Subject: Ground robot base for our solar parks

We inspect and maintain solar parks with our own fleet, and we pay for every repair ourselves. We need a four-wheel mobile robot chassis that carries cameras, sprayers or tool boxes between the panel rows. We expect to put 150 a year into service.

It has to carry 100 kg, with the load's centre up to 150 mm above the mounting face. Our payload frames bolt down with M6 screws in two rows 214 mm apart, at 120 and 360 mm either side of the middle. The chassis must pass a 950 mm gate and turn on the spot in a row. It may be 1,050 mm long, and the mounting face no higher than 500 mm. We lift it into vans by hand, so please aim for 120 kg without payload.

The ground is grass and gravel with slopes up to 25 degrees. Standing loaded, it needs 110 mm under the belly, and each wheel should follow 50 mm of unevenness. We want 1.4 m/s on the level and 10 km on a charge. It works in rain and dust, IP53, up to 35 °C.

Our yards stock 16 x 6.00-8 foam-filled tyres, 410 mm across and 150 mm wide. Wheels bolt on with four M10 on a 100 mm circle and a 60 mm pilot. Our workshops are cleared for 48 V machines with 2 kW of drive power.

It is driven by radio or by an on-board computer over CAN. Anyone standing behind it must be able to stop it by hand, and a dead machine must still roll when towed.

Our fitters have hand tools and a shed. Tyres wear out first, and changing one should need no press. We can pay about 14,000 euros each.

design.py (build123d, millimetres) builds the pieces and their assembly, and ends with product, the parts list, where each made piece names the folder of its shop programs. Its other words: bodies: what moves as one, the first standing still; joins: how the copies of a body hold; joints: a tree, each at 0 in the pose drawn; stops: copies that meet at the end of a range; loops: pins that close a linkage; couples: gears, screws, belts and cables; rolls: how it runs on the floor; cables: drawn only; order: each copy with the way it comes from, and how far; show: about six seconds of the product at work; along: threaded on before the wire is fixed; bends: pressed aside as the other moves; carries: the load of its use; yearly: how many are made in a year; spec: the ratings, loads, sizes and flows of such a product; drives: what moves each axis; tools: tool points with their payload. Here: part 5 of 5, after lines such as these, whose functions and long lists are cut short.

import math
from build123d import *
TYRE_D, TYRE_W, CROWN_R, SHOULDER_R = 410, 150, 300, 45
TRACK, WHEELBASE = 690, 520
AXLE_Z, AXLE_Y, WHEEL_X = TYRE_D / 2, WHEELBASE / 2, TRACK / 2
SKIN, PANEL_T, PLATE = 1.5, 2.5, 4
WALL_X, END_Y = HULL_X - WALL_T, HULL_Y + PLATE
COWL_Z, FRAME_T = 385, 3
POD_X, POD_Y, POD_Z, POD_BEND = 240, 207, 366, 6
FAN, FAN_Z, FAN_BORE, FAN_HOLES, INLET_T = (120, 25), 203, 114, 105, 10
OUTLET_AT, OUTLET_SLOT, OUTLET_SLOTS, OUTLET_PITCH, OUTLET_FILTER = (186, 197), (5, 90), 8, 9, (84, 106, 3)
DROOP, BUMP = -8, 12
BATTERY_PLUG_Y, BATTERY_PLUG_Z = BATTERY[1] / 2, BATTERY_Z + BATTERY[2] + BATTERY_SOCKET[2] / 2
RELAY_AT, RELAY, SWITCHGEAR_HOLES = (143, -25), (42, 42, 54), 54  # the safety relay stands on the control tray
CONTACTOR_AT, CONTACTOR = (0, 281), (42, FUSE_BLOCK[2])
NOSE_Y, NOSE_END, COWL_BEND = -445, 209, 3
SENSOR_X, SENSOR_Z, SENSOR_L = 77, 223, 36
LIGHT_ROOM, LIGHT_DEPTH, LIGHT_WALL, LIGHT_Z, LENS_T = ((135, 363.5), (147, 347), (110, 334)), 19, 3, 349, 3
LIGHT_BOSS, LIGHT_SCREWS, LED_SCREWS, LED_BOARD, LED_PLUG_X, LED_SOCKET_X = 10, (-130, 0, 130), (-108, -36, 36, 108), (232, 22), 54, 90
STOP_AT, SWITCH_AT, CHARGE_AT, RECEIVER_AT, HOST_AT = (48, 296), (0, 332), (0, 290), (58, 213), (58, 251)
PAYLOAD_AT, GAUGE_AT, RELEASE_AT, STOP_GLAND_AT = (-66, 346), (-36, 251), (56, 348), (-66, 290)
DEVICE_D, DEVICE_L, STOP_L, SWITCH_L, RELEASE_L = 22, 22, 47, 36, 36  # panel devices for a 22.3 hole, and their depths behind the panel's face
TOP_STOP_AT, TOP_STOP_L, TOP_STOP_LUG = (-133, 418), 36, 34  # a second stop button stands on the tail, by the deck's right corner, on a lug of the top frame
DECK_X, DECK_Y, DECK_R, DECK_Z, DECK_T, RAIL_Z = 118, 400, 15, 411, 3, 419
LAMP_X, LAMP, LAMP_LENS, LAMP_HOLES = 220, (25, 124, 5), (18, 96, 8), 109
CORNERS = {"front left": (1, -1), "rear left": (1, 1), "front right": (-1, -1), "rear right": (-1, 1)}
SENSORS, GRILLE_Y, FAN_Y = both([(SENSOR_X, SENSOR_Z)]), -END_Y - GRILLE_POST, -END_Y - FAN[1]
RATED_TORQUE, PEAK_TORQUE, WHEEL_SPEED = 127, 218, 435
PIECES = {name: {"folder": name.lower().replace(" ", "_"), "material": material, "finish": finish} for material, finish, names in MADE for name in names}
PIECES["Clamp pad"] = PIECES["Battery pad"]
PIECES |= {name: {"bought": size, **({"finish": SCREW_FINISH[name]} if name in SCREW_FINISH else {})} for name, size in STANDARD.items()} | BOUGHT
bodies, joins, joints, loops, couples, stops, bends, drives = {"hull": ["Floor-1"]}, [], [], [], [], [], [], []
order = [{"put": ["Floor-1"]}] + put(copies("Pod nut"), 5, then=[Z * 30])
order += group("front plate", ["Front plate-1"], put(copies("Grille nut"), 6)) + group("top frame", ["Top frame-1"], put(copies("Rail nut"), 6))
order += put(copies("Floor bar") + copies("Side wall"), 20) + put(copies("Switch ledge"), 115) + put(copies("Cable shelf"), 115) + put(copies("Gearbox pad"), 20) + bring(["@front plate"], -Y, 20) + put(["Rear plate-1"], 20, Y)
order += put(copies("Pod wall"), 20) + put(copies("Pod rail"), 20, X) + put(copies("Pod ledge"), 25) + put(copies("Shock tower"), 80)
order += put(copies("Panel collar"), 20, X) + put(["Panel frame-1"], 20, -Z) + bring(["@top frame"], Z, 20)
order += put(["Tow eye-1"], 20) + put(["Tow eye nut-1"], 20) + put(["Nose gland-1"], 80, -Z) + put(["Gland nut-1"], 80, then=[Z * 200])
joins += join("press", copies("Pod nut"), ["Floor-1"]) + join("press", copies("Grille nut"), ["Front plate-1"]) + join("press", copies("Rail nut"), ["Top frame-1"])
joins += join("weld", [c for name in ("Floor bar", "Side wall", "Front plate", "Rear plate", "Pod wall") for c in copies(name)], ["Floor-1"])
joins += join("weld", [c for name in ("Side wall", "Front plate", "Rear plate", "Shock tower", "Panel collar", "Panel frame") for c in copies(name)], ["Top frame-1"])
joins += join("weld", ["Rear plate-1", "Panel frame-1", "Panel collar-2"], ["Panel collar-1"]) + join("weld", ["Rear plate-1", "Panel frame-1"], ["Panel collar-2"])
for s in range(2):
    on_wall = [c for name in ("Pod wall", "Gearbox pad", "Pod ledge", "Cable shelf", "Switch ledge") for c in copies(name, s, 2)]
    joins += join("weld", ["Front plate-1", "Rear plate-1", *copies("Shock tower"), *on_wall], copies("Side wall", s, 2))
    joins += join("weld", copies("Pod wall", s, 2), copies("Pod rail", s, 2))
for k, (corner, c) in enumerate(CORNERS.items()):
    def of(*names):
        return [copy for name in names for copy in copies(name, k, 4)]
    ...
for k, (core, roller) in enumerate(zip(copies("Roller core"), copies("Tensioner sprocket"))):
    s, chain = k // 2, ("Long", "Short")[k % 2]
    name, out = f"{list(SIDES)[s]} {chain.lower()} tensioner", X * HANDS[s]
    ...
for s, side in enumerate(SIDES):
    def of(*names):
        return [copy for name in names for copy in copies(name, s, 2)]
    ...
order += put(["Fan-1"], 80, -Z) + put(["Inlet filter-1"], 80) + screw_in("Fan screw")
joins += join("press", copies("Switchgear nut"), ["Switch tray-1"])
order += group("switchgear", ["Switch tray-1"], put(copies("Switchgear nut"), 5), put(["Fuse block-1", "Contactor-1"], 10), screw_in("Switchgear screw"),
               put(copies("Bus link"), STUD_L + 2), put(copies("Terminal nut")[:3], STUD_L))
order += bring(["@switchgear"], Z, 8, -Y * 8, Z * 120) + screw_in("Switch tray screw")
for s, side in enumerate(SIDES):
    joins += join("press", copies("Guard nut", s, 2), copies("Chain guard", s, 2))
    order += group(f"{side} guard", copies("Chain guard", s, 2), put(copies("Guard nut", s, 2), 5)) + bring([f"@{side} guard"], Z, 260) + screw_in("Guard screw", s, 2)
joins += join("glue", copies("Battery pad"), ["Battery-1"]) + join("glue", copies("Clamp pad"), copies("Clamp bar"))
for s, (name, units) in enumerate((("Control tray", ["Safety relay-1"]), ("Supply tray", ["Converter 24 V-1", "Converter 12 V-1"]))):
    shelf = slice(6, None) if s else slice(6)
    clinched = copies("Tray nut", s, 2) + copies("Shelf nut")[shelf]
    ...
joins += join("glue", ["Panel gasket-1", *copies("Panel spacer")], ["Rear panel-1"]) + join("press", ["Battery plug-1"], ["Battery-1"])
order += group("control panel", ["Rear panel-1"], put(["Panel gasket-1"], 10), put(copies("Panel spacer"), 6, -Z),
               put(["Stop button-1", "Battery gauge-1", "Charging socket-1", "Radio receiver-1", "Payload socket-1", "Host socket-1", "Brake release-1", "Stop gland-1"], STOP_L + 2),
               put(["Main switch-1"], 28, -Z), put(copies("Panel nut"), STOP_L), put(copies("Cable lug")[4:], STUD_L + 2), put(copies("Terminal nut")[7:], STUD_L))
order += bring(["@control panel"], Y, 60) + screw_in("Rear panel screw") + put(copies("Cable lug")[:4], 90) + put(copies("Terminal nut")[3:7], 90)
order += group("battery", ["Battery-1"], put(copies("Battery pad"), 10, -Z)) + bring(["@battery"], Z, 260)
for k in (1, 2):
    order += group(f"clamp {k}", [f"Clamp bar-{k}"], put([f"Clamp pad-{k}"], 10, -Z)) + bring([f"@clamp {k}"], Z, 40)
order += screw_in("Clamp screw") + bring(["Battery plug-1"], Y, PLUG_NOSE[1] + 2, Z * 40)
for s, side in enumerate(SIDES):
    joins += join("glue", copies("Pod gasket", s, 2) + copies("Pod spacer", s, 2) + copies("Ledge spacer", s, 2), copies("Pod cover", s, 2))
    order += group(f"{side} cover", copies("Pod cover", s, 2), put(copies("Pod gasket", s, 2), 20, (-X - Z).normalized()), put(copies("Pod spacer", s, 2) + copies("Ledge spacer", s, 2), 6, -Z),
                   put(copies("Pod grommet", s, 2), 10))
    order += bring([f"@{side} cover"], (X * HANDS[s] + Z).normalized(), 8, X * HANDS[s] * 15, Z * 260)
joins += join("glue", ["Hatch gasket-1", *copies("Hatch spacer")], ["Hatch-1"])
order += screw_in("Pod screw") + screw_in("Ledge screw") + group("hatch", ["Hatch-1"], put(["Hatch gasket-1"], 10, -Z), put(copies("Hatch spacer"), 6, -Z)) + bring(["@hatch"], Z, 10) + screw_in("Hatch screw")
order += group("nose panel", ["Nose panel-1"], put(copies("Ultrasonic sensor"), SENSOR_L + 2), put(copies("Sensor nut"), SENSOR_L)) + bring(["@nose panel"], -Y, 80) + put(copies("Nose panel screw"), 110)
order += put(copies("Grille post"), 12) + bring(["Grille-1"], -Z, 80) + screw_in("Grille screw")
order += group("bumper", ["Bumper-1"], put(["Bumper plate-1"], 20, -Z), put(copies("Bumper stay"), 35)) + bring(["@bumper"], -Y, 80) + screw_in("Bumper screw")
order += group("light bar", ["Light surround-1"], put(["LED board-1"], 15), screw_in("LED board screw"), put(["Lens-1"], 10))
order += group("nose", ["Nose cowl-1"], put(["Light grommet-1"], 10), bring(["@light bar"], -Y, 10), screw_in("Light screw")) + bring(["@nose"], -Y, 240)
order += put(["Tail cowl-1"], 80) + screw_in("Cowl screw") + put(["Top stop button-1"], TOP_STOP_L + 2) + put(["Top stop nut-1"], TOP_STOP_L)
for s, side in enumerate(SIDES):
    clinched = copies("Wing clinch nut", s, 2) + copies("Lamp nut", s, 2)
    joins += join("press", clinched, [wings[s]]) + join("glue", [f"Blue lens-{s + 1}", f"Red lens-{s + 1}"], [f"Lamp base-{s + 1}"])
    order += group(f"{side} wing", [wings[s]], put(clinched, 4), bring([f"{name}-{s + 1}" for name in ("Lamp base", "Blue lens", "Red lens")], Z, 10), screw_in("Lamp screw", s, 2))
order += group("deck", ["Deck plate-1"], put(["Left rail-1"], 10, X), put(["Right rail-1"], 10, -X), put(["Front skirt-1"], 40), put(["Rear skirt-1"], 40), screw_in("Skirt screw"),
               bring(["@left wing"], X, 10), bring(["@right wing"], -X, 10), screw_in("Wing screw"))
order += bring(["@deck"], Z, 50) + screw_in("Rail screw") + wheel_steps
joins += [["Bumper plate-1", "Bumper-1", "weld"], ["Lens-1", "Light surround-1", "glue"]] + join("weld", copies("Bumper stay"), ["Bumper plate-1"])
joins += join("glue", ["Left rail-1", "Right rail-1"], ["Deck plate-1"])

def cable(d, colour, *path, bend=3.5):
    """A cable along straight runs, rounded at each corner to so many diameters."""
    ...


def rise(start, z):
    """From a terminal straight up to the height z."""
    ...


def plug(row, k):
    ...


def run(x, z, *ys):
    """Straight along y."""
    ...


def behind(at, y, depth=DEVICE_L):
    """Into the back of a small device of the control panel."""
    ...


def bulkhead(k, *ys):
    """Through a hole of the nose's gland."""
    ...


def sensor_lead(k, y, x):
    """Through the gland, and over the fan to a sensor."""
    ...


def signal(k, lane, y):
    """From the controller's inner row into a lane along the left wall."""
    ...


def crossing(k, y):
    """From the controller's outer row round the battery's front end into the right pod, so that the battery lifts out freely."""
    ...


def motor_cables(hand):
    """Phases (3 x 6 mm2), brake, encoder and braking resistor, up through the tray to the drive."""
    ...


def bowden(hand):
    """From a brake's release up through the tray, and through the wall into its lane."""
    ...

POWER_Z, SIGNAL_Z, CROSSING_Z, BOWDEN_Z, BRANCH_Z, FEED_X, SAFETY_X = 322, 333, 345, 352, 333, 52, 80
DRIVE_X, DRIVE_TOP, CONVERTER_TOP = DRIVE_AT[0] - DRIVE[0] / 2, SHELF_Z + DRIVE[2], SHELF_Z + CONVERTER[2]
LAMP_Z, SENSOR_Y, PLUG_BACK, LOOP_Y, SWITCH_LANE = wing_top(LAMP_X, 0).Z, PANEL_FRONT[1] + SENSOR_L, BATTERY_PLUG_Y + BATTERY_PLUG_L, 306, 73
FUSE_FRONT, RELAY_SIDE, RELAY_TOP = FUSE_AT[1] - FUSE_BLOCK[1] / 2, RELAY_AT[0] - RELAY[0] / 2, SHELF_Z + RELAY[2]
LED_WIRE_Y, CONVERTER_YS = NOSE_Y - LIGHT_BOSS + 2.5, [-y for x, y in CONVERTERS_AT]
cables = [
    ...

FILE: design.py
    cable(8, "black", *run(0, BATTERY_PLUG_Z, PLUG_BACK, 311), *behind(CHARGE_AT, 339)),  # charging socket, its pilot and the gauge's core
    cable(3.5, "grey", *rise((CHARGE_AT[0], 394, CHARGE_AT[1] - DEVICE_D / 2), GAUGE_AT[1]), (GAUGE_AT[0] + DEVICE_D / 2, 394, GAUGE_AT[1])),  # on to the gauge
    cable(5, "yellow", (RELAY_SIDE, -32, POWER_Z), *run(88, POWER_Z, -32, 268), *behind(STOP_AT, 335, STOP_L)),  # both stop chains, to the rear button
    cable(4, "yellow", (RECEIVER_AT[0] + DEVICE_D / 2, 391, RECEIVER_AT[1]), *rise((90, 391, RECEIVER_AT[1]), STOP_AT[1]), (STOP_AT[0] + DEVICE_D / 2, 391, STOP_AT[1])),  # the receiver's stop contacts
    cable(4, "yellow", (STOP_AT[0] + DEVICE_D / 2, 382, STOP_AT[1]), *rise((90, 382, STOP_AT[1]), 351), (RELEASE_AT[0] + DEVICE_D / 2 - 0.5, 382, 351)),  # the brake release's contacts
    cable(5, "yellow", (RECEIVER_AT[0] - DEVICE_D / 2, 391, RECEIVER_AT[1]), (STOP_GLAND_AT[0], 378, RECEIVER_AT[1]), *run(*STOP_GLAND_AT, 378, 435),
          *rise((*TOP_STOP_AT, STOP_GLAND_AT[1]), COWL_Z - TOP_STOP_L)),  # the top button
    cable(5, "yellow", (RELAY_SIDE, -40, POWER_Z), *run(SAFETY_X, POWER_Z, -40, CONTACTOR_AT[1]), (CONTACTOR[0] / 2, CONTACTOR_AT[1], POWER_Z)),  # contactor's coil and mirror contact
    cable(7, "yellow", *rise((147, -25, RELAY_TOP), 355), *rise((147, -90, DRIVE_TOP), 355)[::-1]),  # left drive: 24 V, stop ramp, two STO, brake's 24 V
    cable(7, "yellow", *rise((135, -25, RELAY_TOP), 350), *run(83, 350, -25, -247), (20, -247, 350), (-35, -247, POWER_Z), *run(-SAFETY_X, POWER_Z, -247, 90), (-DRIVE_X, 90, POWER_Z), bend=3.2),  # right drive, likewise
    cable(7, "black", *rise(plug(0, 5), 306), *run(128, 306, 125, RELAY_AT[1] + RELAY[1] / 2)),  # safety relay: 24 V, state and reset
    cable(3.5, "violet", *rise(plug(1, 5), CROSSING_Z), *run(82, CROSSING_Z, plug(1, 5)[1], 398), (82, 398, HOST_AT[1]), (HOST_AT[0] + DEVICE_D / 2, 398, HOST_AT[1])),  # CAN to the host socket
    cable(3.5, "grey", *signal(4, 69, 205), *run(69, 298, 250, 320), (69, 369, 284), *behind(RECEIVER_AT, 369)),  # receiver
    cable(3.5, "black", *signal(3, 72, -245), *run(10, 290, -300, -342), *run(10, FAN_Z, -342, -END_Y)),  # fan
    cable(4, "grey", *signal(2, 78, -245), *bulkhead(0, -305, -385), (LED_PLUG_X, -420, LIGHT_Z), (LED_PLUG_X, NOSE_Y - 2, LIGHT_Z)),  # light bar
    *[cable(1.3, colour, *run(LED_PLUG_X, LIGHT_Z + up, NOSE_Y - 2, LED_WIRE_Y), (LED_SOCKET_X - 3, LED_WIRE_Y, LIGHT_Z + up)) for colour, up in (("red", -1), ("black", 1))],  # its cores, to the plug
    cable(3.5, "grey", *signal(1, 84, -245), *sensor_lead(1, -315, -SENSOR_X)),  # right sensor
    cable(3.5, "grey", *signal(0, 90, -250), *sensor_lead(2, -325, SENSOR_X)),  # left sensor
    cable(3.5, "black", *rise(plug(1, 0), CROSSING_Z), (LAMP_X, 0, CROSSING_Z), (LAMP_X, 0, LAMP_Z)),  # left lamp
    cable(7, "black", *crossing(1, CONVERTER_YS[0]), (-216, CONVERTER_YS[0], CONVERTER_TOP)),  # 24 V to the controller
    cable(3.5, "black", *crossing(2, -30), (-LAMP_X, 0, CROSSING_Z), (-LAMP_X, 0, LAMP_Z)),  # right lamp
    cable(4, "violet", *crossing(3, 100), (-196, 100, DRIVE_TOP)),  # CAN to the right drive
    cable(4, "violet", *rise(plug(1, 4), 355), *rise((204, -100, DRIVE_TOP), 355)[::-1]),  # CAN to the left drive
    cable(5, "grey", *bowden(1), (72, 290, BOWDEN_Z), *behind((RELEASE_AT[0] + 5, RELEASE_AT[1]), 350, RELEASE_L), bend=6),  # left brake's release
    cable(5, "grey", *bowden(-1), (-72, 70, BOWDEN_Z), *run(-72, 359, 130, 330), (RELEASE_AT[0] - 5, 330, 359), *behind((RELEASE_AT[0] - 5, RELEASE_AT[1] + 4), 370, RELEASE_L), bend=6),  # right brake's release
    *motor_cables(1), *motor_cables(-1),
]

arms = [f"{corner} lower arm" for corner in CORNERS]
product = {
    "name": "Four-wheel skid-steer robot chassis",
    "yearly": 150,
    "pieces": PIECES, "bodies": bodies, "joins": joins, "joints": joints, "loops": loops, "couples": couples, "stops": stops, "bends": bends, "drives": drives, "cables": cables, "order": order,
    "rolls": {"along": [0, -1, 0], "wheels": [[f"{corner} wheel", f"Tyre-{k + 1}"] for k, corner in enumerate(CORNERS)]},
    "tools": [{"on": "Deck plate-1", "at": [0, 0, RAIL_Z], "payload_kg": 100}],
    "carries": [{"on": ["Left rail-1", "Right rail-1"], "newtons": 1000}],
    "show": [
        {"light": True, "seconds": 0.5},
        {"move": {"roll": math.pi * TYRE_D}, "seconds": 2},
        {"move": {arms[0]: BUMP, arms[2]: BUMP}, "seconds": 0.7},
        {"move": {arms[0]: 0, arms[2]: 0, arms[1]: BUMP, arms[3]: BUMP}, "seconds": 0.7},
        {"move": {arms[1]: 0, arms[3]: 0}, "seconds": 0.6},
        {"move": {"roll": 0}, "seconds": 2},
    ],
    "spec": {"size": [TRACK + TYRE_W, 2 * (AXLE_Y + TYRE_D / 2), RAIL_Z], "grams": 120000, "volts": 48, "watts": 2000, "ip": 53, "mates": [["Hub-1", "PCD 100"]],
             "loads": [{"joint": "front left wheel", "newton_metres": PEAK_TORQUE}],
             "flows": [{"of": "air", "bar": 0, "in": [40, FAN_Y - 3, FAN_Z], "out": [OUTLET_AT[0] + OUTLET_PITCH / 2, POD_Y - PLATE / 2, OUTLET_AT[1]]}]},
}
